Subject: Large spraying drone for next season

Hello,

We supply spraying drones to a large farm machinery maker, which sells them under its own badge and reopens our price every year. It now wants a large battery multirotor for field crops and orchards, 20,000 a year. This is a middle-priced product: cost counts in every part, but contractors must be able to rely on it all season.

It carries 70 L or 70 kg. Ready to fly with its battery it may weigh 56 kg, so 126 kg at take-off. Fully loaded it should hover for 0.12 h on no more than 16.4 kW. We need 25 L/min in all, the left and right sides shut separately, and a droplet size that can be changed in flight. It must follow the ground, avoid obstacles ahead and behind by day and night, and report how much liquid is left.

It has to take our existing battery: 52 V, 41 Ah, 500 A at most, 14.7 kg. Its body is 312 x 178 x 280 mm and 344 mm over the rails at its ends. Its socket faces down from a ledge on the long front side. One person changes it without tools.

One person also sets the drone up in two minutes without tools. Folded, it goes into a trailer bay of 1.25 x 1.05 m, 1.1 m high. It must stand on a 15 degree slope with a full tank, and a hand must fit into the tank to wash it. It lives with pesticide, fertiliser, sun and dust, and is hosed down every evening with the battery out: IP56.

We are a metal and plastics parts works with our own toolroom. Tools pay at this volume, but we have no skilled laminating labour, and our line workers assemble with jigs and hand tools only.

Regards,
Head of product

## Design

## What 126 kg asks of rotors and arms

Hover needs 126 x 9.81 / 4 = 309 N from each of four rotors. At the battery's 500 A I expect 430 N a rotor, 1.39 times the weight. Whether that is enough for control in gusts must be worked out.

The longest arm puts that thrust 0.83 m from its joint: 430 x 0.83 = 357 N m. The weight and inertia of motor, sprayer and arm take back about 60, so the joints see some 300 N m.

## How many rotors fit the bay

| Option | Result |
|---|---|
| Four rotors, 1,574 mm | Ideal hover power 2.5 kW each; motors 1.22 m from the middle |
| Four rotors, 1,300 mm | Power up by 1,574/1,300 = 1.21; 41 Ah / (315 A x 1.21) = 0.108 h, too short |
| Six rotors with the same disc area | 1,285 mm each, so at least 1.29 m from the middle; six hinges and locks |

Four large rotors win. Their size is tied to the fold: each 735 mm blade swings back along its arm, and the front arm has 768 mm from joint to motor.

## Folding two arms into one lane

The front arms fold rearward by 118 degrees, the rear arms forward by 128. On each side the two folded arms lie past each other, with their motors about 340 mm from the centre line, so at one height they would collide. Side by side, each 188 mm motor cover would have to clear the other arm's 55 mm tube. That adds at least 121 mm a side and no longer fits the bay.

So the front hinges sit 188 mm higher than the rear ones, and the two side beams slope down to the rear. The front arms fall outward and the rear arms climb, which brings the open motors to within 20 mm of one height. The beams stand 360 mm apart, the battery's 344 mm plus 8 mm at each end.

The beams are 25 x 60 mm box extrusions. A forged block fills each beam where an arm meets it, so that screws clamp metal and not two thin webs.

## An arm lock that one hand can close

A threaded collar is slow, and nobody can see whether it is tight. I use a lever that pulls a link over centre, with a sensor that reports only a shut lever.

The link is set to 3 kN. The eccentric throw is 2 mm and a friction of 0.1 at journals and pin adds about 1.1 mm, so the lever's 70 mm tip needs at most 3,000 x 3.1 / 70 = 133 N.

The pivot answers with another 3 kN, so the joint face carries 6 kN. At its 30.8 mm radius that holds 185 N m. Above this the pivot bushes and the lever's rollers must share the load, and hover alone asks about 210 N m. More preload would cost more hand force. This is the joint to test first. Before release the link must be set well above 300 / 0.0308 / 2 = 4.9 kN, at which the full 300 N m would just tip the face open, with pins to suit and a lever long enough for one hand that still swings clear of the nose.

The arm is a bought carbon tube, 55 x 51 mm, as we cannot laminate: 300 N m / 4,258 mm3 = 70 MPa at the root, before its rivet and cable holes, which must be worked out.

## Direct drive and a head that rocks

A rotor needs 21 N m at 1,600 rpm in hover and 29 N m at 1,890 rpm at the peak. A gearbox would allow a smaller motor but adds wear and oil. A wide outrunner, bought as stator and magnet ring, gives 0.147 N m/A: 143 A in hover and 197 A at the peak, too near the controller's 200 A for an estimate, so it must be measured. The motor is rated at 23 N m.

Two 6004 bearings carry the shaft. The blade pair rocks by 4 degrees on a pin, against a rubber buffer, which spares the shaft most of the bending from uneven lift.

The blades are moulded in glass-filled nylon. A shank 15 mm thick cools badly in one shot, so a spar is moulded first and the skin over it. Slots in the spar lock the two together.

## Liquid, from filler to droplets

The blow-moulded tank has a 186 mm neck, wide enough for a hand, and a smaller hinged filler cap in its lid. Bosses are welded on, so no screw pierces the wall. Three load cells carry the tank and weigh what is left.

Two pumps each feed one side. At 12.5 L/min and 2.5 bar that is 52 W of liquid power from a 250 W motor. Fixed nozzles tie droplet size to flow. Spinning discs under the rear motors set it by speed.

## Materials and processes

| Pieces | Material | Process and what it asks |
|---|---|---|
| Side beams; cross beams | 6061-T6; 6063-T6 | Extruded, sawn, drilled: one section throughout |
| Brackets, sleeves, node blocks, leg sockets, rotor tops, pedestals, blade bridges, levers | 6061-T6 | Forged with draft; seats, fits and holes are machined |
| Motor bases, controller cases, avionics cover, radar bases | A380 | Die-cast: thin ribs, draft |
| Landing hoops | 6063-T6 | Tube bent at one 60 mm radius |
| Lock links | 42CrMo4 | Turned eyes, sawn hexagon adjuster |
| Blades, mount and pump guards, arm clips, sprayer stalks | PA6-GF30 | Moulded, mostly without slides |
| Nose shells; tank; tank lid | PC-ABS; HDPE; PP | Moulded; blow-moulded; moulded |
| Gaskets and pads | Foam, silicone, rubber | Die-cut |

Also bought are bearings, pump and atomizer motors, valves, flowmeter, load cells, radar modules, cameras, antennas and lamps.

## Power, signals and water

The battery slides down between two guides on to an upward plug, and a tongue in one guide latches it. Each speed controller sits on its arm in the downwash, close to its motor. Supply and signal leads run inside the arms, with two and a half loose turns for the fold. The rear arms also carry the hose.

Radars look ahead and to the rear; cameras and a lamp add to them. The nose shells only shed water. Avionics, controllers and radars have their own seals; the power board has only varnish and may need a cover.

## Building and servicing it

The frame is bolted up in a jig. Complete arms are hung on it, then come landing gear, nose, tank and battery. Pumps, flowmeter and level sensor unplug. To change a blade, the teeter bolt is drawn and the rotor head lifted off; then one pin and nut free the blade.

## Check against the brief

| Target | Verdict |
|---|---|
| 70 L | Met by estimate: about 77 L to the brim |
| 56 kg empty, 126 kg at take-off | Missed: I estimate 60.5 and 130.5 kg |
| 16.4 kW in hover | Missed: 16.4 x (130.5/126)^1.5 = 17.3 kW |
| 0.12 h | Not shown: 41 Ah / 332 A = 0.123 h empties the pack. The buyer must say what reserve it needs: above 3 % this misses, and even 126 kg leaves only 8 % |
| 25 L/min, sides separate, droplet size | To be tested |
| Ground following, obstacles, liquid left | To be tested |
| Given battery, changed by hand | Not shown: one latch and no tools, but one hand lifts 144 N plus the plug's grip, to be measured |
| Set up in two minutes | To be tested: four levers, eight blades |
| Folded bay, 1.25 x 1.05 x 1.1 m | Met: about 1.11 x 0.94 m, 0.963 m high |
| 15 degree slope | Met: feet 269 mm out, so it tips only with its centre of mass above 269 / tan 15 = 1,004 mm, over its top |
| Hand into the tank | Met: about 180 mm clear |
| IP56 | To be tested |
| Reliable all season | Missed: the arm locks' faces hold 185 N m, and hover alone asks about 210 |
| Pesticide, fertiliser, sun | Not shown: solvents can crack the PC-ABS nose and PC radomes, so grades must be proved by soaking and sunlight |
| Jigs and hand tools | Missed: welded tank bosses and clinch nuts need machines, so the parts shop must fit them |
| Middle price | Not costed: to be summed at 20,000 a year before release |

The excess mass is the price of forged joints and solid blades. It brings the front rotors to an estimated 97 % of their rated torque. So 4.5 kg, and whatever the stronger arm locks add, must come out of all the pieces we make before their dies and moulds are ordered, as forgings and blades weigh only about 11 kg together by estimate. That brings hover back to 16.4 kW with nothing to spare, so it must be measured. The model has neither change yet: its arm locks still have the pins and 70 mm levers of the 3 kN setting, and its pieces still carry the excess mass. What strength allows has to be worked out piece by piece. The bond between the blade's two shots, and its margin against flutter, must be proved on first mouldings.

design.py (build123d, millimetres) builds the pieces and their assembly, and ends with product, the parts list, where each made piece names the folder of its shop programs. Its other words: bodies: what moves as one, the first standing still; joins: how the copies of a body hold; joints: a tree, each at 0 in the pose drawn; stops: copies that meet at the end of a range; springs: their two ends; cables: drawn only; order: each copy with the way it comes from, and how far; show: about six seconds of the product at work; bends: pressed aside as the other moves; limbs: a latch, tab or flap that bends as part of its piece; carries: the load of its use; yearly: how many are made in a year; spec: the ratings, loads, sizes and flows of such a product; drives: what moves each axis; tools: tool points with their payload; balances: it walks, flies, swims or balances. Part 1 of 5:

FILE: design.py
"""Spraying quadcopter with a 70 L tank and four folding arms. The nose points to -y, the aircraft's left is +x."""
from collections import namedtuple
from functools import cache
from itertools import combinations
from math import acos, atan2, copysign, cos, degrees, hypot, radians, sin, tan

from build123d import *


DRAFT = 1  # mouldings
SHUT_OFF = 4  # where steel shuts on steel
FORGE_DRAFT = 3
LONG_DRAFT = 1.5  # deep forgings and die castings
LEAD_IN = 0.5
SIDES = (1, -1)

# Centre frame: two sloping side beams and two cross beams
BEAM_W, BEAM_H, BEAM_WALL, BEAM_WEB = 25, 60, 3, 2
BAY_X = 180  # inner faces of the side beams
FRONT_NODE = Vector(BAY_X + BEAM_W, -414, 649)  # where an arm's axis meets its beam
REAR_NODE = Vector(BAY_X + BEAM_W, 257, 452)
NODE_PITCH = (REAR_NODE - FRONT_NODE).length
BEAM_SLOPE = (REAR_NODE.Z - FRONT_NODE.Z) / (REAR_NODE.Y - FRONT_NODE.Y)
BEAM_OVERHANG = 58
CROSS_W, CROSS_H, CROSS_WALL = 38, 42, 2.2
CROSS_PORTS = [(y, z) for y in (-13, 13) for z in (-15, 15)]
CABLE_WAY = 25
CROSS_ENTRY_X, CROSS_ENTRY_D = 130, 22  # cables enter the cross beams here
HOSE_SLOT, HOSE_BEND = 14, 38  # the rear entries are slots, which leave the hose its bend radius
NODE_T, NODE_SPOKE, NODE_SINK_D, NODE_SINK, NODE_SOCKET_BOLT = BEAM_W - 2 * BEAM_WEB - 0.2, 15, 11, 4.5, 30  # a block fills the beam at each arm
BEAM_SLEEVE = (CABLE_WAY - 0.1, 22, BEAM_W + 4)  # locates the block and pilots the bracket
BRACKET_BOLTS = [(s, h) for s in (-48, 48) for h in (-19, 19)]
BRACKET_FLANGE, BRACKET_NECK = (116, 75, 8.5), [(30, 21), (19, 32), (-11, 32), (-32, 11)]
BRACKET_BORE = 54
CABLE_CLIPS_AT = (250, 380)  # along the beam
RIVET_NUT_D, RIVET_NUT_HEAD = 7, 9.6  # M5

# Arms, in the order front left, front right, rear left, rear right
TUBE_D, TUBE_WALL = 55, 2
Arm = namedtuple("Arm", "node motor joint roll hinge_roll fold band")
FRONT = Arm(FRONT_NODE, Vector(932, -806, 553), 64, 5, 6, 118, 185)
REAR = Arm(REAR_NODE, Vector(895, 812, 573), 64, -4, 3, 128, 242)
ARMS = [(FRONT, 1), (FRONT, -1), (REAR, 1), (REAR, -1)]
ROTOR_ANGLES = (120, 90, 89, 89)
ROTOR_HANDS = (1, -1, -1, 1)  # 1: counter-clockwise from above

# Arm hinge and its lock; x = 0 is the joint face
PIVOT_Y, KNUCKLE_R, KNUCKLE_HALF = 44, 11, 17
PIVOT_D, PIVOT_GRIP, PIVOT_WASHER = 10, 60, (16, 8.4, 1.6)
BUSH_D, BUSH_FLANGE, END_PLAY = 12, 1, 0.1
SLEEVE_LENGTH, SLEEVE_FLOOR, SLEEVE_PARTING, BOND_PLAY = 85, 8, 10, 0.2
LOCK_Y, LINK_PITCH, LINK_BAR, LOCK_PIN_D, LOCK_PIN_LENGTH = -45, 60, 14, 8, 30
EYE_THREAD, EYE_PITCHES, EYE_END, EYE_RELIEF_D, EYE_RELIEF_W, ADJUSTER_LENGTH = 8, (1.25, 0.75), 26, 6.2, 2, 26
LINK_TAIL, LINK_STOP = 8.5, 34.6  # stops the open link on the bracket
CAM_R, CAM_THROW, CAM_PAST = 10, 2, 12  # two rollers on the lever's eccentric journals; shut, they stand 12 degrees past centre
CAM_AT = (-CAM_THROW * cos(radians(CAM_PAST)), -CAM_THROW * sin(radians(CAM_PAST)))
JOURNAL_D, JOURNAL_Z, LEVER_GRIP, ROLLER_W, LEVER_WASHER = 14, 14.8, 50, 10, (18, 6.4, 1.6)
JOURNAL_FIT, JOURNAL_CUTTER = JOURNAL_D - 0.05, 12
CAM_SEAT, CAM_SEAT_R, CAM_SEAT_DEPTH = LINK_PITCH - CAM_R - CAM_THROW, 12.4, 1
LEVER_OPEN, LEVER_RANGE, LINK_OPEN = 100, 121, 28  # the levers end on their links' covers
LEVER_LENGTH, LEVER_FOOT, LEVER_FOOT_H = 70, 42, 9
LINK_COVER_X, LINK_COVER_HALF, LINK_COVER_WALL = (14, 46), 13.2, 1.6
CATCH_X, CATCH_W, CATCH_SEAT, CATCH_ROOT, CATCH_OPEN = LINK_PITCH + LEVER_FOOT, 14, LOCK_Y + LEVER_FOOT_H, (-29, 12.2), 8
SLEEVE_R, SLEEVE_RIVET_X, SLEEVE_RIVET_D = 31.4, 22, 4.8

# Motor mount and guards; the origin is where the tube's and the motor's axes cross
MOUNT_HALF, MOUNT_Y, MOUNT_TOP, MOUNT_BOTTOM = 38, 31, 50, -40
MOUNT_FLANGE_Y, MOUNT_FLANGE_T, MOUNT_RAW_BORE = 42, 5, 54  # the motor is screwed on from below
MOTOR_BOLTS, MOTOR_DOWELS = [(x, y) for x in (-16, 16) for y in (-36.5, 36.5)], [(-31, 0), (31, 0)]
STALK_BOLTS = [(x, y) for x in (-22, 22) for y in (-21, 21)]
GUARD_SCREWS = [(-13, -29), (13, -29)]
GUARD_WALL, GUARD_Y, GUARD_R = 2, 35, 3
MOUNT_WELL = 32  # clears the lower bearing's inner ring

# Motor
STATOR_D, STATOR_H, STATOR_Z, STATOR_BORE, SLOTS = 155, 22, 70, 116, 36
BELL_D, BELL_BORE, BELL_Z, BELL_TOP, MAGNETS, AIR_GAP = 167, 162, 67, 97, 42, 0.5
SHAFT_D, BEARING_D, BEARING_W = 20, 42, 12  # 6004
SHAFT_SEAT, BEARING_SEAT, HUB_BORE = SHAFT_D + 0.01, BEARING_D - 0.03, SHAFT_D + 0.04  # m5, N7 (tight up to 100 C) and a sliding fit
BEARINGS_Z = (MOUNT_TOP, 82)
OUTER_SPACER, INNER_SPACER = (41.8, 37), (25, 20.2)
SPACER_LENGTH = BEARINGS_Z[1] - BEARINGS_Z[0] - BEARING_W
BEARING_PRELOAD = 0.04  # the inner spacer is so much shorter
PILOT_D, PILOT_TOP = 34, 118.5  # the hub's spigot centres the pedestal
HUB_Z, HUB_TOP, HUB_D = BEARINGS_Z[1] + BEARING_W, 116, 72
SHAFT_HEAD_D, SHAFT_FOOT, SHAFT_END, SHAFT_THREAD, SHAFT_PITCH, SHAFT_BORE = 24, 47, 127, 20, 1, 13  # the thread guides the bell 11 before its magnets meet the stator
SHAFT_STEP, RELIEF_D, RELIEF_W = 115, 18.4, 3
COVER_D, COVER_Z, COVER_TOP, COVER_WALL, COVER_VANES, SPOKES = 188, 100, 115, 1.8, 30, 8
COVER_SCREWS = [(x, y) for x in (-43, 43) for y in (-43, 43)]
PHASE_Y, PHASE_Z, PHASE_SLOT, LEAD_HOLE = (-8, 0, 8), 60.5, 7, 6.5  # the slots pass the leads' ring lugs

# Rotor head
PEDESTAL_BOLTS = [(x, y) for x in (-26, 26) for y in (-13, 13)]
PEDESTAL_FOOT, DOME_TOP, TEETER_Z, TEETER_HALF, TEETER = 122, 134, 178, 20, 4
PEDESTAL_WAIST, PEDESTAL_CUP, PEDESTAL_SEAT_D = 23, 32.5, 11
NUT_ROOM = SHAFT_END + 1
BUFFER_T = 10  # squeezed by a tenth
PLATE_Z, PLATE_T, WASHER_T, WASHER_D, ROOT_H, ROOT_D, BRIDGE_T = 143, 6, 1.5, 46, 16, 48, 9
BLADE_PIN_X, BLADE_PIN_D, BLADE_PIN_GRIP, WASHER_BORE, BLADE_FOLD = 52, 12, 30, 12.3, 109
ROOT_Z = PLATE_Z + PLATE_T + WASHER_T + ROOT_H / 2
BRIDGE_Z = ROOT_Z + ROOT_H / 2 + WASHER_T
BLADE_PLAY, PIN_SEAT_D, PIN_TAIL_HOLE = 0.3, BLADE_PIN_D + 0.02, 10.2  # the nut draws the pin's shoulder on to a step in the bridge, and the teeter buffer takes up the play
PIN_HEAD_Z = PLATE_Z - BLADE_PLAY
PIN_SEAT_DEPTH = PIN_HEAD_Z + BLADE_PIN_GRIP - BRIDGE_Z
# from the pin: station, leading edge, trailing edge, pitch angle, camber, thickness, height; the shank rises along the line of lift and centrifugal force
BLADE_ROWS = [(12, 18, -18, 0, 0, 15, 0), (30, 18, -20, 0, 0, 15, 0), (55, 20, -23, 5, 0.5, 15, 1), (85, 25, -34, 14, 2, 13.5, 2.5),
              (115, 29, -55, 19, 4, 11.5, 4.5), (150, 32, -64, 20, 5, 10.5, 7), (200, 33, -62, 18, 5, 10, 12), (280, 33, -55, 15.5, 4.5, 9.5, 20),
              (380, 30, -47, 13, 3.5, 8.5, 31), (480, 26, -41, 11, 3, 7.5, 43), (580, 21, -36, 9.5, 2.3, 6, 55), (660, 16, -32, 8.5, 1.8, 4.5, 65),
              (710, 11, -30, 8, 1.4, 3.4, 72), (735, 0, -29, 8, 0.8, 2.4, 75)]
BLADE_EDGE = 0.9
SPAR_T = (3, 7, 7.4, 6, 4.6, 4.3, 4.2, 4, 3.4, 2.8, 2.1, 1.3)  # the first shot's thickness at the stations
SPAR_FOIL = [(0.05, 0.4), (0.1, 0.85), (0.22, 1), (0.4, 0.85), (0.64, 0.2)]
SPAR_EYE = [(0, ROOT_H / 2), (10.1, ROOT_H / 2), (10.3, 1.6), (15, 1.6), (15.2, 5.4), (19.3, 5.4), (19.5, 0)]  # hub, web and rim round the pin
SPAR_KEYS, SPAR_KEY_W = [((21, 11), (108, 16)), ((21, 5.6), (108, 8)), ((21, 0.2), (108, 0))], 2
SPAR_STUDS, SPAR_STUD_D, SPAR_TAB = (5, 7, 8, 9, 10), 3, 4  # at these stations studs hold the spar in the second mould
AEROFOIL = [(0, 0), (0.03, 0.5), (0.1, 0.86), (0.22, 1), (0.4, 0.85), (0.6, 0.5), (0.8, 0.2), (1, 0)]  # chord fraction, share of the thickness

# Speed controller, on the arm inboard of the motor
ESC_X, ESC_HALF, ESC_Y = -258, 87, 35.5
ESC_FLOOR, ESC_RIM, ESC_GASKET, ESC_PAD, ESC_FLANGE = 42.5, 52, 2, 1.5, 2
ESC_LID_Z = ESC_RIM + 0.65 * ESC_GASKET
ESC_BOARD, BOARD_T, ESC_NOTCH = (148, 63), 1.6, 17
ESC_BOARD_Z = ESC_FLOOR + 0.8 * ESC_PAD  # the board stands on bosses and squeezes its pad by a fifth
ESC_WELL, ESC_WELL_DEPTH = 12, 2.2  # room for the terminals' pins
ESC_RIB_X, ESC_RIB_Z, ESC_ENTRY_X, ESC_ENTRY_D = 56, 35.5, -67.8, 15
ESC_ENTRY = [(6, (2, 3.2)), (6, (2, -3.2)), (3.5, (-3.6, 0))]  # the three cables in their seal
ESC_BOARD_SCREWS = [(x, y) for x in (-70, 3, 70) for y in (-27.5, 27.5)]
ESC_LID_SCREWS = [(x, y) for x in (-82.5, 82.5) for y in (-26, 26)]
ESC_SUPPLY, ESC_PHASES, ESC_SOCKET = [(-50, 7), (-50, -7)], [(x, 0) for x in (12, 36, 60)], (-68, -13)  # terminals
BUSH_PINS, BUSH_PIN_HOLE = [(2.54 * (i - 1.5), 2.54 * (j - 1.5)) for i in range(4) for j in range(4)], 1.5  # of the phase terminals
ESC_FINS, ESC_END_FIN = range(-45, 46, 9), 66
SADDLE_WALL, SADDLE_SCREW, SADDLE_WINDOW = 2.4, (62, -35), (51, 3)

# Landing gear
LEG_D, LEG_WALL, BEND_R, LEG_SPLAY, SOCKET_DEPTH = 28, 2, 60, 7, 50
FOOT_Z, FOOT_X, FOOT_LENGTH, FEET_Y = 18, 269, 32, (-452, 342)
Leg = namedtuple("Leg", "knee rake mouth bar_z seat bolts")
FRONT_SEAT, REAR_SEAT = 8, 658  # along the beam
FRONT_LEG = Leg(Vector(FOOT_X, -556, FOOT_Z), -13.5, 520, 366, FRONT_SEAT, (-NODE_SOCKET_BOLT - FRONT_SEAT, NODE_SOCKET_BOLT - FRONT_SEAT))
REAR_LEG = Leg(Vector(FOOT_X, 462, FOOT_Z), 29.5, 385, 255, REAR_SEAT, (-32, NODE_PITCH - NODE_SOCKET_BOLT - REAR_SEAT))
HUMP = [(FOOT_X, -405, FOOT_Z), (FOOT_X, -315, 89), (FOOT_X, 195, 89), (FOOT_X, 295, FOOT_Z)]
SOCKET_PAD, LEG_BOLTS = 12, (12, 32)
BAR_D, BAR_WALL, BAR_GAP, TEE_WALL, TEE_GAP = 20, 1.5, 19, 3, 0.2
TEE_SCREWS = [(23, 21), (23, -21)]
CLAMP_W, CLAMP_DROP, CLAMP_EAR, CLAMP_SCREW_Z = 10, 17, 5.2, 16.5
RING_W, RING_WALL, RING_EYE, LEG_RINGS, BAR_RINGS = 9, 2, 4.5, (38, 62), (-165, -75, 165)  # they tie the leads to the tubes; below the sockets and along the front bar

# Nose
SHELL_WALL, SHELL_R, DECK_Z, BAY_Y, BAY_HALF = 2.2, 5, 774, -387, 185
BEAK, BROW, BROW_FOOT, CHIN_CORNER = (44, -624, 670), (82, -605, 721), (119, -570, 694), (62, -590, 582)
DECK_CORNER, RIDGE, RIDGE_END = (56, -570, DECK_Z), (112, -488, DECK_Z), (118, BAY_Y, DECK_Z)
CHEEK_TOP, CHEEK_LOW, CHEEK_KNEE, FLANK = (189, -553, 691), (194, -553, 614), (105, -575, 600), (213, -502, 668)
SHOULDER, SHOULDER_TOP, SHOULDER_END, TAIL = (210, -480, 730), (214, -402, 745), (217, -362, 735), (224, -335, 690)
WING, WING_TIP, KEEL, KEEL_END, CHIN_END = (150, -480, 600), (240, -480, 611), (31, -524, 542), (44, -428, 542), (72, BAY_Y, 570)
COWL_FOOT, COWL_EAVE, COWL_PEAK, COWL_BACK = (238, -499, 610), (238, -497, 660), (226, -462, 691), (272, -376, 686)  # covers the hinge bracket
COWL_MOUTH = [(238, -499, 610), (279, -378, 610), (272, -376, 686)]
# The facets of each convex lobe, by three corners; a facet with two runs straight across the nose
BROW_FACETS = [(BEAK, BROW), (BEAK, CHIN_CORNER), (BEAK, BROW_FOOT, CHIN_CORNER), (BROW, RIDGE, BROW_FOOT), (RIDGE, RIDGE_END, (150, BAY_Y, 746)), (RIDGE, RIDGE_END),
               (BROW, DECK_CORNER, RIDGE), (BROW, DECK_CORNER), ((165, -500, 700), (165, -400, 700), (165, -400, 600)), ((100, -360, 700), (100, -360, 600))]
SHOULDER_FACETS = [(BROW_FOOT, CHEEK_TOP, CHEEK_LOW), (BROW_FOOT, CHEEK_TOP, SHOULDER), (SHOULDER, SHOULDER_TOP, (140, -492, 736)), (CHEEK_TOP, CHEEK_LOW, FLANK),
                   (CHEEK_TOP, FLANK, SHOULDER), (SHOULDER, SHOULDER_TOP, (226, -440, 680)), ((227, -470, 610), (227, -335, 610), (225, -335, 690)),
                   (SHOULDER_TOP, SHOULDER_END), (SHOULDER_END, TAIL), (TAIL, (227, -333, 610)), ((50, -587, 600), (50, -587, 700))]
COWL_FACETS = [(COWL_FOOT, COWL_EAVE, FLANK), (COWL_EAVE, FLANK, COWL_PEAK), (COWL_PEAK, COWL_BACK, (250, -462, 684)), (COWL_BACK, (272, -374, 610), (226, -346, 610)),
               ((290, -500, 700), (290, -400, 700), (290, -400, 600)), ((208, -500, 700), (208, -400, 700), (208, -400, 600))]
WING_FACETS = [(CHEEK_KNEE, CHEEK_LOW, WING), (WING, WING_TIP, (150, BAY_Y, 600)), (WING, CHEEK_KNEE)]
CHIN_FACETS = [(CHIN_CORNER, KEEL), (CHIN_CORNER, CHEEK_KNEE, KEEL), (CHEEK_KNEE, KEEL, KEEL_END), (KEEL, KEEL_END), (KEEL_END, CHIN_END)]
NOSE_MIDDLE, COWL_MIDDLE, NOSE_ROOM = (0, -480, 660), (240, -440, 640), ((-340, -700, 500), (680, 420, 340))  # a point inside the lobes; the corner and size of their stock
VENT, VENT_LAP, VENT_T = [(52, 675), (54, 652), (86, 707), (80, 713)], 2, 0.5  # the air intakes beside the beak, seen from the front
BROW_GROOVE, BROW_GROOVE_Z = [(58, -586), (106, -572)], 720.6  # the shadow groove under the camera bar's shelf: its back in plan, and its floor
HATCH_HALF, BULKHEAD = 128, (148, -391.8, -388.6)  # the chassis closes the back of the hood
BEAM_NOTCH, LEG_NOTCH = (177, 208, -390, 675), (170, -470)  # where the side beams and the front legs come out
CAMERA_BAR = (88, -597, -567, 731, 765)  # half width, front, back, bottom, top
CAMERA_DRAFT, CAMERA_CORNER, CAMERA_THREAD, CAMERA_BARREL = 1.9, 20, 14, 9
POD_Y, POD_Z, POD_HALF, POD_BACK, POD_WALL, POD_R = -545, 574, 41, -505, 2, 5
POD = [(POD_HALF, -576, 584), (40, -568.5, 564), (18, -559.5, 540), (15, -543, 526), (18, -518, 526), (31, -506.5, 538), (40, -506, 546), (POD_HALF, POD_BACK, 584)]
CAMERA_SCREWS, POD_SCREWS = [(-40, -578), (40, -578)], [(-31, -552), (31, -552)]
CAMERA_WAY_Y = -577
CHEEK_SCREW = (170, 653)
RADAR_Y, ANTENNA_AT, ANTENNA_TOP, ROD_AT, ROD_Z = -509, (181, -450), 813, (143, -470), 586
ANTENNA_COLLAR_R, DECK_SEAM = 26, ((68, -560), (76, -380))
ANTENNA_STUD, ROD_STUD, STUD_LENGTH, CAP_SCREWS = 10, 6, 8, [(0, -18.4), (0, 18.4)]
GATE_WELL_D, GATE_WELL, HOOD_GATE = 8, 0.6, (0, RADAR_Y + 42)  # the hood's gate is sunk under the radar
DOWN_LAMP_AT, DOWN_LAMP_Z, DOWN_LAMP_WELL = (62, -552), 586, 27
TOWER_X, DECK_WAY_Y, HARNESS_EXIT, DRAIN_AT = 100, -466, (140, -408), (20, -497)
CHASSIS_Z, CHASSIS_T = FRONT_NODE.Z + CROSS_H / 2, 3
CHASSIS_SCREWS = [(x, FRONT_NODE.Y) for x in (-158, 158)]
POWER_BOARD, POWER_AT, POWER_BOARD_T = (220, 56), (0, -420, 681), 2
POWER_SCREWS = [(x, y) for x in (-104, 104) for y in (-22, 22)]
POWER_TERMINALS, SPRAY_TERMINAL, AVIONICS_TERMINAL = [[(x, y), (x + 16, y)] for x, y in ((62, -20), (78, -4))], (-72, 13), (72, 13)
TERMINAL_HOLE, POST_HOLE, FEED_PITCH = 4.2, 9, 14
FLIGHT_BOARD, FLIGHT_AT = (112, 64), (0, -505, 679)
FLIGHT_SCREWS = [(x, y) for x in (-51, 51) for y in (-27, 27)]
AVIONICS_SCREWS, MODULE_X, MODULE_SCREWS = [(-69, 0), (69, 0)], 100, [(0, -36), (0, 36)]
AVIONICS_PORT_D, AVIONICS_PORT_Z = 20, 13
AVIONICS_HALF, HOOD_SOCKET, CAMERA_INPUTS = (62, 38), (46, -8), (-18, -8, 8, 18)
NOSE_GASKET, AVIONICS_GASKET, NOSE_GASKET_GAP, SPLASH_WALL_TOP = 1.5, 2, 1.2, 720
AIR_VENT_AT, AIR_VENT_HOLE, AIR_VENT_D, AIR_VENT_T = (46, 18), 8, 14, 0.3  # the barometer breathes through the cover
COIL_X, COILS_Y, COIL_W, COIL_H, COIL_PAD = -22, (-14.5, -1, 12.5), 10, 3.6, 2  # the 12 V converters' coils give their heat to the cover through a pad
COIL_TOP, COIL_PAST_X = FLIGHT_AT[2] + BOARD_T + COIL_H, COIL_X + 14  # the leads pass beside the coils
FLIGHT_SOCKETS = {
    "supply": [(-39, 25.5)], "speed controller": [(x, 27.5) for x in range(-17, 14, 10)], "lock sensor": [(x, 19.5) for x in range(12, 40, 9)],
    "spray driver": [(23, 27.5)], "level sensor": [(42, 27.5)], "load cell": [(51.5, y) for y in (-15, -5, 5)], "flowmeter": [(32.5, 27.5)],
    "rear radar": [(-38, -25.5)], "front radar": [(-20, -25.5)], "lamp": [(-6, -25.5)], "radio": [(6, -25.5)],
    "down lamp": [(17, -27.5), (24.5, -27.5)], "status light": [(34, -27.5), (41.5, -27.5)]}
WELL_Z, WELL_HALF, WELL_Y = 722, 63, -450  # the battery plug stands in this well
PLUG_SCREWS = [(x, y) for x in (-46, 46) for y in (-14, 14)]
PLUG_FLANGE = (104, 50)
PLUG_TIES, PLUG_TIE_Z = [(-26, 12), (26, 12)], 13  # two screws lead the pull of unplugging into the cross beam
PLUG_POSTS, PLUG_PINS = [(x, y) for x in (-12, 12) for y in (-9, 9)], [(-31, 0), (31, 0)]

# Radars
RADAR_D, RADAR_BASE_H, RADAR_FLOOR, RADAR_WELL = 112, 32, 4, 30
FRONT_RADOME_H, REAR_RADOME_H, REAR_RADAR_X, REAR_RADAR_DROP, RADAR_PLATE_T = 157, 116, 74, 79, 2
RADAR_BOLTS = [(x, y) for x in (-29, 29) for y in (-29, 29)]
SCAN_SCREWS = [(0, -12), (0, 12)]
CLINCH_HOLE = 5.4  # for a self-clinching nut M4

# Battery
BATTERY_AT, BATTERY_SIZE = (0, -288, 459), (312, 178, 280)
GUIDE_SCREWS, GUIDE_LEDGE = [(-27, 612), (27, 612)], 490
RAIL_HALF, RAIL_GAP, RAIL_TOP, RAIL_PLAY = 18, 8, 709, 0.25  # the battery's rails, seen from the beam
LATCH_HALF, LATCH_ROOT, LATCH_TOP, LATCH_BITE, LATCH_OPEN = 9, 654, 746, 2.5, 3.5

# Tank and spray system
TANK_WALL, TANK_R, TANK_BLEND, NECK_Y, NECK_D, NECK_TOP = 2.6, 16, 8, 150, 186, 846
CELL_LENGTH, CELL_H, CELL_BOLTS, CELL_BOLT_Z, CELL_EYE, CELL_AT = 90, 19, (-7, 7), 9, 66, 396  # load cells
TANK_SADDLE, TANK_SADDLE_T, TANK_PAD_T = (30, 100), 5, 1  # they spread each cell's load over the tank's wall
BOSS_D, BOSS_FLANGE, BOSS_H = 12, 20, TANK_SADDLE_T + TANK_PAD_T  # welded on, so that no screw pierces the wall
TANK_SADDLE_HOLE, TANK_PAD_HOLE, CELL_WEB = BOSS_D - 0.1, BOSS_FLANGE + 0.6, 7
TANK_LIFT = CELL_H + TANK_SADDLE_T + TANK_PAD_T
TANK_SEAT = {y: FRONT_NODE.Z + (BEAM_H / 2 + TANK_LIFT) * hypot(1, BEAM_SLOPE) + (y - FRONT_NODE.Y) * BEAM_SLOPE for y in (-194, -135, 190)}  # its underside, over the load cells
TANK_PLAN, TANK_CORNER_R, TANK_SHOULDER_R = [(150, -194), (214, -140), (214, 256), (136, 388)], 64, 56  # half the upper body, from above
CROWN_Z, CROWN_SLOPE = 808, 11  # the crown falls away from the neck
TANK_BELLY, BELLY_R = [(154, -160, 700), (154, -160, 338), (154, 156, 700), (154, 180, 384), (70, -160, 270), (70, 16, 274)], 24
TANK_SCOOP = [(128, -36, 760), (128, -36, 424), (128, 260, 470), (128, 260, 760),
              (184, -112, 760), (184, -112, 352), (184, 260, 410), (184, 260, 760)]  # hollows each flank behind a pillar and above a haunch
SUMP_X, SUMP_Z = 76, 217
TANK_SUMP = [(SUMP_X, -150, 318), (SUMP_X, -182, 262), (SUMP_X, -182, SUMP_Z), (SUMP_X, 56, 326), (SUMP_X, 30, SUMP_Z), (30, -196, 250), (30, -196, SUMP_Z)]
TANK_RIB = [(19, -130, 326), (19, -178, 324), (19, -190, 236), (19, -130, 236)]  # between the two hoses
CELL_RISER = (20, 30, TANK_SEAT[190] - TANK_LIFT - REAR_NODE.Z - CROSS_H / 2)  # lifts the rear cell to the tank's floor, which drains forward
LID_D, LID_Z, LID_WALL, FILLER_D, FILLER_TOP = 218, 824, 2.5, 78, 882
CHEEK_GAP, CHEEK_T, CHEEK_REACH, FILLER_PIN = 7.4, 2.8, 49, (3, 20)  # a pair of cheeks on each side of the filler neck: the hinge and the latch
CAP_PIN, CAP_T, CAP_NOSE, CAP_TAIL, CAP_OPEN = (-44, 877), 3, 46.2, -51.5, 104
CAP_GASKET, CAP_GASKET_RING, CAP_SPIGOT, CAP_Z = 2, (76, 67.4), 68.8, FILLER_TOP + 1.4  # the gasket is stretched over the spigot
HOOK_PIN, HOOK_BITE, HOOK_RAMP, HOOK_TOP, HOOK_OPEN = (44.5, 868), 3, 0.8, 894, 11  # the ramp draws the cap down on its gasket
HOOK_SPRING, HOOK_SPRING_Z, HOOK_SPRING_SEAT = (0.5, 5, 5, 10), 859.5, 39.9  # wire, outside, coils, free length; it presses with 4 N
BREATHERS, BREATHER_D = [(-72, 0), (72, 0)], 10  # air follows the liquid through these
LID_GASKET, LID_GASKET_RING, LID_SQUEEZE = 5, (185, 172), 1.5
LUGS, LUG_H, LUG_R, LEDGE, LID_LUG_HALF, LID_TURN, LEDGE_RAMP = 4, 3, 97, 2.4, 18, 62, 2.2  # bayonet of the lid
PUMP_AT, PUMP_D, PUMP_FACE, PUMP_OUTLET_Z = (22, -163, 180), 64, 24, 14
PUMP_SCREWS = [(x, y) for x in (-26, 26) for y in (-26, 26)]
PUMP_END, PUMP_GUARD_SCREWS = 121, [(0, -10), (0, 10)]
PUMP_GUARD, PUMP_GUARD_R, PUMP_VENTS = [(39.8, 77), (38.5, 103), (25, PUMP_END + GUARD_WALL)], 9, 8  # radius and station of its rim, shoulder and end
PUMP_HOOP, PUMP_HOOP_W, PUMP_HOOP_R, PUMP_BOSS = 57, 16, 24, (10, 18, 4)
PUMP_HANGERS = [(8, 64), (36, 64)]  # behind and above the pump's axis
METER_Y, METER_Z, METER_SCREWS, METER_PORT = TANK_BELLY[0][1] - BOSS_H, 396, [(0, 51), (0, -51)], (14, -20)
METER_W, METER_HALF = 44, 44
METER_CLAMP, METER_END = METER_HALF + 3, METER_HALF + 12
STALK_END, SPRAY_HEAD_Z, SPRAY_DISC_Z, STALK_SCREW_Z = -222, -256, -272, -208
IMPELLER_HUB, DISC_HUB, TIP_D, TIP_LENGTH = (12, 19), (SPRAY_DISC_Z - 6, SPRAY_DISC_Z + 4), 4, 6  # a flat drives each hub and a lock nut holds it
VALVE_AT, VALVE_SCREWS = (46, -142), [(29, -128), (29, -156)]
CLIP_W, CLIP_BORE, CLIP_LIP, CLIP_JAW, CLIP_ROOT, CLIP_TILT, BAND_D, BAND_W, CLIP_SCREW_Y = 24, 60.6, 2.1, 4, -24, 4, 60, 40, 19
CLIP_WALL, CLIP_RIB, CLIP_R, REAR_ROD, REAR_ROD_TILT = 3, 2, 22, (-66, 0, -45), 8

ADD, CUT, KEEP, ASIDE = Mode.ADD, Mode.SUBTRACT, Mode.INTERSECT, Mode.PRIVATE
X, Y, Z = Vector(1, 0, 0), Vector(0, 1, 0), Vector(0, 0, 1)
Bore = namedtuple("Bore", "at along d depth tap ream draft sink fine", defaults=(0, False, 0, 0, 0))  # tap: the thread's depth; sink: the countersink's diameter; fine: a fine pitch
Pass = namedtuple("Pass", "start end d floor")  # a straight cut of an end mill
PITCH = {3: 0.5, 4: 0.7, 5: 0.8, 6: 1, 8: 1.25, 10: 1.5}


# ---------------------------------------------------------------- places

def sided(point, side):
    x, y, z = point
    return Vector(side * x, y, z)


def frame(origin, z, x=None):
    z = Vector(z).normalized()
    x = Vector(x) if x is not None else (Y if abs(z.X) > 0.9 else X)
    return Plane(Vector(origin), x - z * x.dot(z), z).location


def spot(place, *point):
    return (place * Pos(Vector(*point))).position


def way(place, direction):
    return spot(place, direction) - place.position


def arm_frame(arm, side, origin):
    along = sided(arm.motor - arm.node, side).normalized()
    return frame(sided(origin, side), Z - along * along.Z, along)


def hinge_flip(arm, side):
    """The pivot lies on the side toward which the arm folds."""
    return Rot(0 if (arm is FRONT) == (side > 0) else 180, 0, 0)


def hinge_frame(arm, side):
    return arm_frame(arm, side, arm.node) * Pos(arm.joint, 0, 0) * Rot(side * arm.hinge_roll, 0, 0) * hinge_flip(arm, side)


def motor_frame(arm, side):
    return arm_frame(arm, side, arm.motor) * Rot(side * arm.roll, 0, 0)


def tube_reach(arm):
    return (arm.motor - arm.node).length - arm.joint - SLEEVE_FLOOR


def folded_band(arm):
    """Where the rubber band of a left arm comes to lie; x runs along the arm."""
    return hinge_frame(arm, 1) * Pos(0, PIVOT_Y, 0) * Rot(0, 0, arm.fold) * Pos(arm.band, -PIVOT_Y, 0)


def clip_frame(arm, side):
    """In the middle of the folded arm; x points away from the beam."""
    upward = X.cross(way(folded_band(arm), X))
    return frame(sided(folded_band(arm).position, side), upward * upward.Z, X * side)


def beam_frame(side):
    """On the beam's centre line at the front node; y runs along it to the rear."""
    return frame(sided(FRONT_NODE - X * BEAM_W / 2, side), X.cross(REAR_NODE - FRONT_NODE), X)


def bracket_seat(arm, side):
    return frame(sided(arm.node, side), X * side, REAR_NODE - FRONT_NODE)


def leg_way(leg, side):
    splay, rake = radians(LEG_SPLAY), radians(leg.rake)
    return Vector(-side * sin(splay), -cos(splay) * sin(rake), cos(splay) * cos(rake))


def socket_frame(leg, side):
    """At the socket's mouth; z runs up the leg."""
    return frame(sided(leg.knee, side) + leg_way(leg, side) * leg.mouth, leg_way(leg, side), X * side)


def socket_seat(leg, side):
    return beam_frame(side) * Pos(0, leg.seat, -BEAM_H / 2)


def tee_frame(leg, side):
    up = leg_way(leg, side)
    return frame(sided(leg.knee, side) + up * ((leg.bar_z - FOOT_Z) / up.Z), up, X * -side)


def bar_centre(leg):
    return sided(tee_frame(leg, 1).position, 0)


# ---------------------------------------------------------------- sketches and features

def polygon(points, r=0):
    turning = sum(a[0] * b[1] - a[1] * b[0] for a, b in zip(points, points[1:] + points[:1]))
    with BuildSketch() as sketch:
        Polygon(*(points if turning > 0 else points[::-1]), align=None)
        if r:
            fillet(sketch.vertices(), r)
    return sketch.sketch


def slab(u0, u1, v0, v1, r=0):
    return polygon([(u0, v0), (u1, v0), (u1, v1), (u0, v1)], r)


def disc(d, *centres):
    with BuildSketch() as sketch:
        with Locations(*(centres or [(0, 0)])):
            Circle(d / 2)
    return sketch.sketch


def stadium(start, end, d):
    with BuildSketch() as sketch:
        SlotCenterPoint((Vector(start) + Vector(end)) / 2, end, d)
    return sketch.sketch


def pad(sketch, start, end, draft=0, axis="Z", mode=ADD, at=Location()):
    """Extrudes along an axis, narrowing by the draft toward the end. Sketches lie in (y, z), (x, z) or (x, y)."""
    on, sign = {"X": (Plane.YZ, 1), "Y": (Plane.XZ, -1), "Z": (Plane.XY, 1)}[axis]
    solid = extrude(sketch, abs(end - start), dir=Z, taper=draft, mode=ASIDE)
    if sign * (end - start) < 0:
        solid = solid.mirror(Plane.XY)
    solid = at * on.location * Pos(0, 0, sign * start) * solid
    return solid if mode == ASIDE else add(solid, mode=mode)


def parted(sketch, low, parting, high, draft, axis="Z", mode=ADD):
    """Drafted both ways from a parting plane."""
    add(pad(sketch, parting, low, draft, axis, ASIDE) + pad(sketch, parting, high, draft, axis, ASIDE), mode=mode)


def spun(profile, mode=ADD, at=Location()):
    """Revolves (radius, height) points about z."""
    add(at * revolve(Plane.XZ * polygon(profile), Axis.Z, mode=ASIDE), mode=mode)


def ring(d, bore, z0, z1, **how):
    spun([(bore / 2, z0), (d / 2, z0), (d / 2, z1), (bore / 2, z1)], **how)


def around(solid, count, mode=ADD, start=0):
    with PolarLocations(0, count, start):
        add(solid, mode=mode)


def facets(points, inset=0, r=0, twin=True):
    """The convex body on these corners and their twins across x = 0, its faces moved in by inset, its edges rounded by r."""
    points = sorted({(side * x, y, z) for x, y, z in points for side in (SIDES if twin else (1,))})
    faces = {}
    for a, b, c in combinations(points, 3):
        u, v = [q - p for p, q in zip(a, b)], [q - p for p, q in zip(a, c)]
        normal = [u[i - 2] * v[i - 1] - u[i - 1] * v[i - 2] for i in range(3)]
        if (size := hypot(*normal)) > 1e-6:
            heights = [sum(n * (q - p) for n, p, q in zip(normal, a, point)) / size for point in points]
            for sign in SIDES:
                if all(sign * h < 1e-6 for h in heights):
                    faces[tuple(round(sign * n / size, 5) + 0 for n in normal)] = Plane(a, z_dir=[sign * n for n in normal])
    return hewn(faces.values(), inset, r)


def hewn(planes, inset=0, r=0, room=((-1500, -1500, -1500), (3000, 3000, 3000))):
    """What is left of a block behind these planes."""
    solid = Solid.make_box(*room[1], Plane(room[0]))
    for plane in planes:
        solid = solid.split(plane.offset(-inset - r), Keep.BOTTOM)
    return solid.offset_3d([], r, kind=Kind.ARC) if r else solid


def tapped(at, along, d, thread):
    return Bore(at, along, d, thread + 2 * PITCH[d] + 0.5, thread)


def bush_seat(middle, along, half):
    """Reamed through, with a lead-in at both ends."""
    return [Bore(Vector(middle) + along * half, -along, BUSH_D - 0.5, 4, sink=BUSH_D + 2), Bore(Vector(middle) - along * half, along, BUSH_D, 2 * half + 2, ream=True, sink=BUSH_D + 2)]


def bore_solid(hole, pointed=True):
    r = (hole.d - (hole.fine or PITCH[hole.d]) if hole.tap else hole.d) / 2
    mouth = [(hole.d / 2, 0), (hole.d / 2, hole.tap), (r, hole.tap)] if hole.tap else [(r, 0)]
    if hole.sink:
        mouth = [(hole.sink / 2, 0), (r, hole.sink / 2 - r)]
    profile = [(0, 0), *mouth, (r - hole.depth * tan(radians(hole.draft)), hole.depth), (0, hole.depth + pointed * r / tan(radians(59)))]
    return frame(hole.at, hole.along) * revolve(Plane.XZ * polygon(profile), Axis.Z, mode=ASIDE)


def drill(holes):
    add([bore_solid(hole) for hole in holes], mode=CUT)


def core(holes):
    """Flat-bottomed holes that pins of the mould leave."""
    add([bore_solid(hole, False) for hole in holes], mode=CUT)


def mill(passes, top, axis):
    for cut in passes:
        pad(stadium(cut.start, cut.end, cut.d), cut.floor, top, 0, axis, CUT)


def down(points, z, d, depth, origin=(0, 0)):
    return [Bore((origin[0] + x, origin[1] + y, z), -Z, d, depth) for x, y in points]


def up(points, z, d, depth):
    return [Bore((x, y, z), Z, d, depth) for x, y in points]


def both(point):
    return [(side * point[0], *point[1:]) for side in SIDES]


def make_tube(d, bore, length):
    with BuildPart() as part:
        ring(d, bore, 0, length)
    return part.part


def make_spacer(d, bore, length):
    with BuildPart() as part:
        ring(d, bore, 0, length)
        chamfer(part.edges().filter_by(GeomType.CIRCLE).group_by(Axis.Z)[-1].sort_by(SortBy.RADIUS)[-1], LEAD_IN)
    return part.part


# ---------------------------------------------------------------- centre frame

def clip_seat(arm):
    """The side beam's face and the height of its centre line, seen from the arm's clip."""
    centre = Plane(clip_frame(arm, 1) * Rot(90, 0, 0)).intersect(Axis(FRONT_NODE, REAR_NODE - FRONT_NODE))
    x, _, z = spot(clip_frame(arm, 1).inverse(), centre)
    return x, z


def clip_screws(arm):
    wall, beam = clip_seat(arm)
    return [(wall, side * CLIP_SCREW_Y, beam + 5) for side in SIDES]


def beam_nut_holes(side):
    """The wall is too thin to tap: rivet nuts take the load cell, the cable clips, the battery guide and the arm clips."""
    seen = beam_frame(side).inverse()
    seats = [((0, CELL_AT + s, BEAM_H / 2), -Z) for s in CELL_BOLTS] + [((0, s, -BEAM_H / 2), Z) for s in CABLE_CLIPS_AT]
    seats += [(spot(seen, side * BAY_X, BATTERY_AT[1] + y, z), X * side) for y, z in GUIDE_SCREWS]
    seats += [(spot(seen * clip_frame(arm, side), at), X * -side) for arm in (FRONT, REAR) for at in clip_screws(arm)]
    return [Bore(at, along, RIVET_NUT_D, BEAM_WALL + 1, sink=RIVET_NUT_HEAD) for at, along in seats]


NODE_PORTS = [tuple(way(beam_frame(1).inverse(), (0, y, z)))[1:] for y, z in CROSS_PORTS]


def side_beam_holes(side):
    out, face, through = X * side, BEAM_W / 2, BEAM_WALL + 1
    outer = lambda s, h, d: Bore((side * face, s, h), -out, d, through)
    inner = lambda s, h, d: Bore((-side * face, s, h), out, d, through)
    holes = []
    for station in (0, NODE_PITCH):
        holes += [outer(station, 0, CABLE_WAY), inner(station, 0, CABLE_WAY)]
        for s, h in BRACKET_BOLTS:  # these screws clamp both webs and the node block
            holes += [outer(station + s, h, 6.6), inner(station + s, h, 6.6)]
        for s, h in NODE_PORTS:  # these heads pass the outer web and bear on the node block
            holes += [outer(station + s, h, 11), inner(station + s, h, 6.6)]
    for s in [leg.seat + s for leg in (FRONT_LEG, REAR_LEG) for s in leg.bolts]:
        holes += [Bore((0, s, BEAM_H / 2), -Z, 11, through), Bore((0, s, -BEAM_H / 2), Z, 6.6, through)]
    return holes + [Bore((0, CELL_AT - CELL_EYE, z * BEAM_H / 2), Z * -z, 10, through) for z in SIDES] + beam_nut_holes(side)


def side_beam_section():
    with BuildSketch() as section:
        RectangleRounded(BEAM_W, BEAM_H, BEAM_WEB)
        RectangleRounded(BEAM_W - 2 * BEAM_WEB, BEAM_H - 2 * BEAM_WALL, 0.5, mode=CUT)
    return section.sketch


def make_side_beam(side):
    with BuildPart() as part:
        pad(side_beam_section(), -BEAM_OVERHANG, NODE_PITCH + BEAM_OVERHANG, axis="Y")
        drill(side_beam_holes(side))
    return part.part


NODE_HOLES = [Bore((NODE_T / 2, s, h), -X, d, depth) for places, d, depth in ((NODE_PORTS + BRACKET_BOLTS, 6.6, NODE_T + 3), ([(0, 0)], CABLE_WAY, NODE_T + 3)) for s, h in places]
NODE_HOLES += down([(0, k * NODE_SOCKET_BOLT) for k in SIDES], BEAM_H / 2, 11, BEAM_H)


def node_outline():
    """A hub behind the cross beam's end, and a spoke to each screw of the bracket."""
    high, (y, z) = BEAM_H / 2 - BEAM_WALL - 0.2, CROSS_PORTS[-1]
    with BuildSketch() as outline:
        add(Rot(0, 0, -degrees(atan2(BEAM_SLOPE, 1))) * slab(-y - 8, y + 8, -z - 9, z + 9, 4))
        add([stadium(port, bolt, NODE_SPOKE) for port, bolt in zip(NODE_PORTS, BRACKET_BOLTS)])
        fillet(outline.vertices().filter_by(lambda corner: abs(corner.X) < NODE_SOCKET_BOLT and abs(corner.Y) < z), 4)
        add(slab(-BEAM_OVERHANG, BEAM_OVERHANG, -high, high), mode=KEEP)
    return outline.sketch


def make_node_block(machined=True):
    with BuildPart() as part:
        parted(node_outline(), -NODE_T / 2, 0, NODE_T / 2, FORGE_DRAFT, "X")
        if machined:
            for hole in NODE_HOLES:
                drill([hole])
            for side in SIDES:  # sunk in both faces, it suits either beam
                pad(disc(NODE_SINK_D, *NODE_PORTS), side * (NODE_T / 2 - NODE_SINK), side * NODE_T / 2, axis="X", mode=CUT)
    return part.part


def cross_beam_section():
    with BuildSketch() as void:
        Rectangle(CROSS_W - 2 * CROSS_WALL, CROSS_H - 2 * CROSS_WALL)
        with Locations(*[(y * 1.35, z * 1.3) for y, z in CROSS_PORTS]):
            RectangleRounded(20, 20, 4.5, mode=CUT)
        add([slab(-20, 20, CROSS_H / 2 - 7, 30), slab(-20, 20, -30, 5 - CROSS_H / 2)], mode=CUT)  # thick for threads
    with BuildSketch() as section:
        RectangleRounded(CROSS_W, CROSS_H, 4)
        add([void.sketch, disc(5, *CROSS_PORTS)], mode=CUT)
    return section.sketch


def cross_beam_holes(arm):
    holes = [tapped((side * BAY_X, y, z), X * -side, 6, 20) for side in SIDES for y, z in CROSS_PORTS]
    if arm is REAR:
        return holes + [tapped((0, y, CROSS_H / 2), -Z, 5, 12) for y in CELL_BOLTS]
    holes += [Bore((side * CROSS_ENTRY_X, -CROSS_W / 2, 0), Y, CROSS_ENTRY_D, 8) for side in SIDES]
    holes += [tapped((x, 0, CROSS_H / 2), -Z, 5, 9) for x, _ in CHASSIS_SCREWS]
    holes += [tapped((x, POWER_AT[1] + y - FRONT_NODE.Y, CROSS_H / 2), -Z, 3, 8) for x, y in PLUG_TIES]
    return holes + [tapped((side * TOWER_X, 0, -CROSS_H / 2), Z, 4, 7) for side in SIDES]


HOSE_SLOTS = [Pass((s * CROSS_ENTRY_X, 0), (s * (CROSS_ENTRY_X + HOSE_SLOT), 0), CROSS_ENTRY_D, -7) for s in SIDES]


def make_cross_beam(arm):
    with BuildPart() as part:
        pad(cross_beam_section(), -BAY_X, BAY_X, axis="X")
        if arm is REAR:
            mill(HOSE_SLOTS, -CROSS_W / 2, "Y")
        drill(cross_beam_holes(arm))
    return part.part


def bracket_back(arm, side):
    """The face that lies on the side beam, seen from the hinge."""
    return hinge_frame(arm, side).inverse() * bracket_seat(arm, side)


def bracket_room(arm, side):
    """All that lies ahead of the flange's back and of the two edges that the arm leans away from."""
    back, (length, height, _) = bracket_back(arm, side), BRACKET_FLANGE
    s, h = (1 if way(back, axis).X > 0 else -1 for axis in (X, Y))
    return pad(slab(-s * length / 2, s * 400, -h * height / 2, h * 400), 0, 400, mode=ASIDE, at=back)


EAR_GAP = KNUCKLE_HALF + BUSH_FLANGE + END_PLAY
BRACKET_PASSES = [Pass((66, z * s), (35, z * s), 12, floor) for z, floor in ((EAR_GAP - 6, -19), (PIVOT_GRIP / 2 + 6, -12)) for s in SIDES]


def bracket_holes(arm, side):
    back = bracket_back(arm, side)
    return [Bore((0, PIVOT_Y, PIVOT_GRIP / 2), -Z, PIVOT_D + 0.02, PIVOT_GRIP + 2, ream=True), Bore((0, LOCK_Y, 17), -Z, LOCK_PIN_D - 0.02, 36, ream=True),
            Bore(back.position, way(back, Z), CABLE_WAY, 9),
            *[tapped(spot(back, s, h, 0), way(back, Z), 6, 11.5) for s, h in BRACKET_BOLTS]]

def make_hinge_bracket(arm, side, machined=True):
    back, (length, height, thick), far = bracket_back(arm, side), BRACKET_FLANGE, -125
    spread = lambda x: -x * tan(radians(LONG_DRAFT))
    with BuildPart() as part:
        pad(polygon([(y, s * z) for s in SIDES for y, z in BRACKET_NECK[::s]]), 0, far, -LONG_DRAFT, "X")
        for y, r, z0, z1 in ((PIVOT_Y, KNUCKLE_R, EAR_GAP - 1, PIVOT_GRIP / 2 + 1), (LOCK_Y, 9, LINK_BAR / 2 + 0.6, 16)):  # pivot ears, link ears
            out = 1 if y > 0 else -1
            with BuildSketch(mode=ASIDE) as ear:
                add([disc(2 * r, (0, y)), polygon([(0, y + out * r), (far, y + out * (r + spread(far))), (far, out * (14 - spread(far))), (0, out * 14)])])
            for s in SIDES:
                wedge = polygon([(x, s * (z + k * spread(x))) for x, z, k in ((12, z0, -1), (12, z1, 1), (far, z1, 1), (far, z0, -1))])
                add(pad(ear.sketch, -40, 40, mode=ASIDE) & pad(wedge, -70, 70, axis="Y", mode=ASIDE))
            add(pad(ear.sketch, -20, 20, mode=ASIDE).split(Plane.YZ.offset(-76), Keep.BOTTOM))
        pad(polygon([(0, -25), (0, -LINK_STOP), (far, -LINK_STOP - spread(far)), (far, -25)]), -10, 10)  # stop for the link's tail
        add(bracket_room(arm, side), mode=KEEP)
        rise = X * (thick / way(back, Z).X)
        loft([back * slab(-length / 2, length / 2, -height / 2, height / 2, 4), Pos(rise) * back * slab(1 - length / 2, length / 2 - 1, 1 - height / 2, height / 2 - 1, 3)], ruled=True)
        add(pad(disc(BRACKET_BORE), 0, far, FORGE_DRAFT, "X", ASIDE).split(Plane(back).offset(5), Keep.TOP), mode=CUT)  # cable room
        if machined:
            mill(BRACKET_PASSES, 12, "X")
            drill(bracket_holes(arm, side))
    return part.part


ROD_SEAT = Pos(REAR_ROD) * Rot(0, REAR_ROD_TILT, 0)  # z points into the rear clip


def clip_outline(arm):
    wall, beam = clip_seat(arm)
    if arm is FRONT:
        corners = [(wall, beam - 22), (-60, -70), (CLIP_ROOT, -38), (CLIP_ROOT, 24), (-44, 39), (-84, 37), (-104, -12), (wall, beam + 32)]
    else:
        foot = [(x, REAR_ROD[2] + (REAR_ROD[0] - x) * tan(radians(REAR_ROD_TILT))) for x in (-92, CLIP_ROOT)]
        corners = [(wall, beam - 26), (-112, 34), *foot, (CLIP_ROOT, 30), (-42, 54), (-96, beam + 40), (wall, beam + 34)]
    with BuildSketch() as outline:
        add(polygon(corners))
        fillet(outline.vertices().filter_by_position(Axis.X, wall + 1, CLIP_ROOT - 1), CLIP_R)
    return outline.sketch


def clip_pockets(arm):
    """Ribs run from the jaws to the screws and across."""
    wall, beam = clip_seat(arm)
    ribs = [((0, -beam / 5), (wall, beam + 5)), ((CLIP_ROOT, beam), (wall, -beam / 4))]
    with BuildSketch() as pockets:
        add(clip_outline(arm))
        offset(amount=-CLIP_WALL, kind=Kind.INTERSECTION)
        add([stadium(*ends, CLIP_RIB) for ends in ribs], mode=CUT)
    return pockets.sketch


def clip_holes(arm):
    return [Bore(at, X, 5.5, 5) for at in clip_screws(arm)] + [Bore(REAR_ROD, way(ROD_SEAT, Z), ROD_STUD + 0.2, 4)] * (arm is REAR)


def make_arm_clip(arm, machined=True):
    """Holds the folded arm by its rubber band."""
    (wall, beam), half, bore = clip_seat(arm), CLIP_W / 2, CLIP_BORE / 2
    with BuildSketch() as jaws:  # springy, with a lead-in
        lip = BAND_D / 2 - CLIP_LIP
        reach, grow = bore * sin(acos(lip / bore)), 1 + CLIP_JAW / bore  # each jaw wraps 23 degrees past the band's middle
        Circle(bore + CLIP_JAW)
        add([disc(CLIP_BORE), polygon([(0, 0), (2 * reach, -2 * lip), (60, 0), (2 * reach, 2 * lip)])], mode=CUT)
        for s in SIDES:
            add(polygon([(x, s * z) for x, z in ((reach, lip), (reach + 3, lip), (29, lip + 4.5), (27.8, lip + 7.7), (reach * grow, lip * grow))]))
        fillet(jaws.vertices().filter_by(lambda v: abs(v.X - reach * grow) < 0.01), 4)
    with BuildPart() as part:
        parted(clip_outline(arm), -half, 0, half, 0.6, "Y")
        for side in SIDES:
            for pocket in pad(clip_pockets(arm), side * half, side * CLIP_WALL / 2, 0.6, "Y", ASIDE).solids():
                add(pocket.fillet(1, pocket.faces().sort_by(Axis.Y)[::side][0].edges()), mode=CUT)
        if arm is REAR:  # room for the antenna's nut
            parted(Pos(REAR_ROD[::2]) * Rot(0, 0, -REAR_ROD_TILT) * slab(-8, 8, CLIP_WALL - 0.1, 22, 1), -half, 0, half, -0.6, "Y", CUT)
        pad(disc(CLIP_BORE + 3), -half, half, axis="Y", mode=CUT)
        parted(Rot(0, 0, -CLIP_TILT if arm is FRONT else CLIP_TILT) * jaws.sketch, -half, 0, half, 0.6, "Y")
        parted(slab(wall, wall + 3.4, beam - 10, beam + 20), -27, 0, 27, 0.6, "Y")
        if machined:
            drill(clip_holes(arm))
    return part.part


GUIDE_HOLES = [Bore((-3, y, z), X, 5.5, 3) for y, z in GUIDE_SCREWS]


def make_battery_guide(latch, holes=True):
    slot, runner, barb, hook = RAIL_HALF + RAIL_PLAY, RAIL_PLAY - RAIL_GAP, -RAIL_GAP - LATCH_BITE, RAIL_TOP + RAIL_PLAY
    with BuildSketch() as back:
        add(slab(-36, 36, GUIDE_LEDGE - 26, 715, 6))
        if latch:  # a tongue clicks over the rail; one thumb frees it while the other hand lifts
            add(slab(-LATCH_HALF - 2.4, LATCH_HALF + 2.4, LATCH_ROOT, 720, 1), mode=CUT)
            add(slab(-LATCH_HALF, LATCH_HALF, LATCH_ROOT - 6, LATCH_TOP, 4))
    with BuildPart() as part:
        pad(back.sketch, 0, -3, DRAFT, "X")
        for s in SIDES:
            pad(polygon([(s * slot, GUIDE_LEDGE - 22), (s * 21, GUIDE_LEDGE - 22), (s * 21, 695), (s * 26, 712), (s * (slot + 5), 712), (s * slot, 695)], 0.8), -3, -21, 0.6, "X")
            pad(slab(s * 32.5, s * 35, GUIDE_LEDGE - 20, 708), -3, -14, 0.6, "X")
            for z in (540, 596, 628):
                pad(slab(s * 20, s * 33.5, z - 1, z + 1), -3, -12, 0.6, "X")
            add(facets([(x, s * 13.6 + k * w, z) for k in SIDES for x, w, z in ((-2, 1.3, GUIDE_LEDGE - 2), (-2, 1.3, 714), (runner, 1.2, GUIDE_LEDGE - 1), (runner, 1.2, 685))], twin=False))  # tapered runner
        for z in (GUIDE_LEDGE, GUIDE_LEDGE - 16):  # the battery stands on the upper ledge
            pad(slab(-20, 20, z - 2.6, z), -3, -21, 0.6, "X")
        fillet(part.edges().filter_by(Plane.YZ).filter_by_position(Axis.X, -3.01, -2.99).filter_by(lambda edge: edge.is_interior), 0.8)
        if latch:
            for y in (-6, 0, 6):
                add(facets([(x, y + k * w, z) for k in SIDES for x, w, z in ((-2, 1.5, hook), (-2, 1.5, hook + 22), (barb, 1.35, hook + 0.1), (barb, 1.35, hook + 2.5))], twin=False))
        if holes:
            core(GUIDE_HOLES)
    return part.part


# ---------------------------------------------------------------- landing gear

def hoop_corners(side):
    front, rear = (spot(socket_frame(leg, side), 0, 0, SOCKET_DEPTH) for leg in (FRONT_LEG, REAR_LEG))
    return [front, *[sided(p, side) for p in (FRONT_LEG.knee, *HUMP, REAR_LEG.knee)], rear]


def hoop_holes(side):
    sockets = [socket_frame(leg, side) for leg in (FRONT_LEG, REAR_LEG)]
    return [Bore(spot(s, LEG_D / 2, 0, z), way(s, -X), 5.2, LEG_D + 1) for s in sockets for z in LEG_BOLTS]


def make_hoop(side):
    corners = hoop_corners(side)
    with BuildPart() as part:
        with BuildLine() as path:
            last = corners[0]
            for before, corner, after in zip(corners, corners[1:], corners[2:]):
                come, go = (corner - before).normalized(), (after - corner).normalized()
                setback = BEND_R * tan(radians(come.get_angle(go) / 2))
                Line(last, corner - come * setback)
                last = corner + go * setback
                TangentArc(corner - come * setback, last, tangent=come)
            Line(last, corners[-1])
        with BuildSketch(Plane(corners[0], z_dir=corners[1] - corners[0])):
            Circle(LEG_D / 2)
            Circle(LEG_D / 2 - LEG_WALL, mode=CUT)
        sweep(path=path.wire())
        drill(hoop_holes(side))
    return part.part


SOCKET_BORE, SOCKET_D, SOCKET_SLEEVE = LEG_D + 0.25, 34, 40


def socket_radius(z):
    return SOCKET_D / 2 + z * tan(radians(FORGE_DRAFT))


def socket_top(leg, side):
    """The face that lies under the side beam, seen from the socket."""
    return socket_frame(leg, side).inverse() * socket_seat(leg, side)


def socket_level(leg, side, depth):
    top = socket_top(leg, side)
    return Pos(0, 0, -depth / way(top, Z).Z) * top


def socket_holes(leg, side):
    top = socket_top(leg, side)
    return [*[tapped(spot(top, 0, s, 0), way(top, -Z), 6, 15) for s in leg.bolts], *[Bore((20, 0, z), -X, 5.2, 41) for z in LEG_BOLTS]]


def make_leg_socket(leg, side, machined=True):
    top = socket_top(leg, side)
    level = lambda depth: socket_level(leg, side, depth)
    slip = spot(top.inverse() * level(SOCKET_PAD), 0, 0, 0).Y  # the flange reaches further ahead under a raked leg
    outline = lambda grow: slab(-10 - grow, 10 + grow, leg.bolts[0] - 8 - 1.6 * abs(slip) - grow, 41 + grow, 6 + grow)
    with BuildPart() as part:
        pad(disc(2 * socket_radius(SOCKET_SLEEVE)), SOCKET_SLEEVE, 0, FORGE_DRAFT)
        collar = [tuple(spot(Rot(0, 0, a), (socket_radius(z) + 0.3) / cos(radians(15)), 0, z)) for a in range(15, 360, 30) for z in (SOCKET_SLEEVE, 130)]
        add(facets(collar + [tuple(spot(level(SOCKET_PAD + 4), x, s, 0)) for x in (-5, 5) for s in (leg.bolts[0] - 6, 36)], twin=False))
        split(bisect_by=Plane(level(SOCKET_PAD)), keep=Keep.BOTTOM)
        loft([top * outline(0), level(SOCKET_PAD) * outline(1.5), level(SOCKET_PAD + 9) * outline(0)], ruled=True)
        if machined:
            pad(disc(SOCKET_BORE), 0, SOCKET_DEPTH, mode=CUT)
            drill(socket_holes(leg, side))
    return part.part


def tee_holes(hand):
    return [Bore((x, hand * TEE_GAP, z), Y * hand, 4.5 if hand > 0 else 3.4, 9, draft=0.6) for x, z in TEE_SCREWS]


TEE_BAR = frame((0, 0, 0), (cos(radians(LEG_SPLAY)), 0, sin(radians(LEG_SPLAY))), Y)


def tee_channels(hand):
    """They run out past the half's ends, and end on a slant."""
    return [pad(disc(LEG_D), -36, 36, mode=ASIDE) & pad(slab(-20, 20, -34.2, 34.2), 0, hand * 16, SHUT_OFF, "Y", ASIDE),
            TEE_BAR * (pad(disc(BAR_D), 0, 55, mode=ASIDE) & pad(slab(-20, 20, -5, 53), 0, hand * 12, SHUT_OFF, "X", ASIDE))]


def make_tee_half(hand, holes=True):
    """z runs up the leg, x toward the crossbar."""
    with BuildPart() as part:
        spun([(0, -33), (LEG_D / 2, -33), (LEG_D / 2 + TEE_WALL, -31), (LEG_D / 2 + TEE_WALL, 31), (LEG_D / 2, 33), (0, 33)])
        spun([(0, 0), (BAR_D / 2 + TEE_WALL, 0), (BAR_D / 2 + TEE_WALL, 50), (BAR_D / 2, 52), (0, 52)], at=TEE_BAR)
        pad(polygon([(10, -30), (27, -28), (46, -4), (46, 15), (27, 28), (10, 30)]), 0, hand * 3.2, DRAFT, "Y")
        pad(disc(9.5, *TEE_SCREWS), 0, hand * (4 if hand > 0 else 9), DRAFT, "Y")
        for channel in tee_channels(hand):
            add(channel, mode=CUT)
        split(bisect_by=Plane((0, hand * TEE_GAP, 0), z_dir=Y * hand), keep=Keep.TOP)
        if holes:
            core(tee_holes(hand))
    return part.part


def bar_length(leg):
    return 2 * round(tee_frame(leg, 1).position.X - BAR_GAP)


def make_crossbar(leg):
    return make_tube(BAR_D, BAR_D - 2 * BAR_WALL, bar_length(leg))


def bar_clamp_section():
    with BuildSketch() as section:
        add([disc(BAR_D + 7), slab(-CLAMP_EAR, CLAMP_EAR, 8, 21, 2), slab(-5.5, 5.5, -CLAMP_DROP - 5.5, -8, 4)])
        add([disc(BAR_D), slab(-1, 1, 0, 21), disc(4.5, (0, -CLAMP_DROP))], mode=CUT)
    return section.sketch


BAR_CLAMP_HOLES = [Bore((0, s * CLAMP_EAR, CLAMP_SCREW_Z), Y * -s, 3.4, 4.5) for s in SIDES]


def make_bar_clamp(holes=True):
    with BuildPart() as part:
        parted(bar_clamp_section(), -CLAMP_W / 2, 0, CLAMP_W / 2, 0.6, "X")
        if holes:
            drill(BAR_CLAMP_HOLES)
    return part.part


# ---------------------------------------------------------------- arm root and lock

SLEEVE_PASSES = [Pass((66, s * (KNUCKLE_HALF + 6)), (35, s * (KNUCKLE_HALF + 6)), 12, 23) for s in SIDES]
SLEEVE_RIVETS = [Bore((SLEEVE_RIVET_X, 0, s * (SLEEVE_R - 0.18)), Z * -s, SLEEVE_RIVET_D + 0.1, 7) for s in SIDES]  # they set the motor's roll and back the bond
SLEEVE_HOLES = [*bush_seat((0, PIVOT_Y, 0), -Z, KNUCKLE_HALF), *SLEEVE_RIVETS]
SLEEVE_WAY, SLEEVE_FORGED_BORE = 38, 53
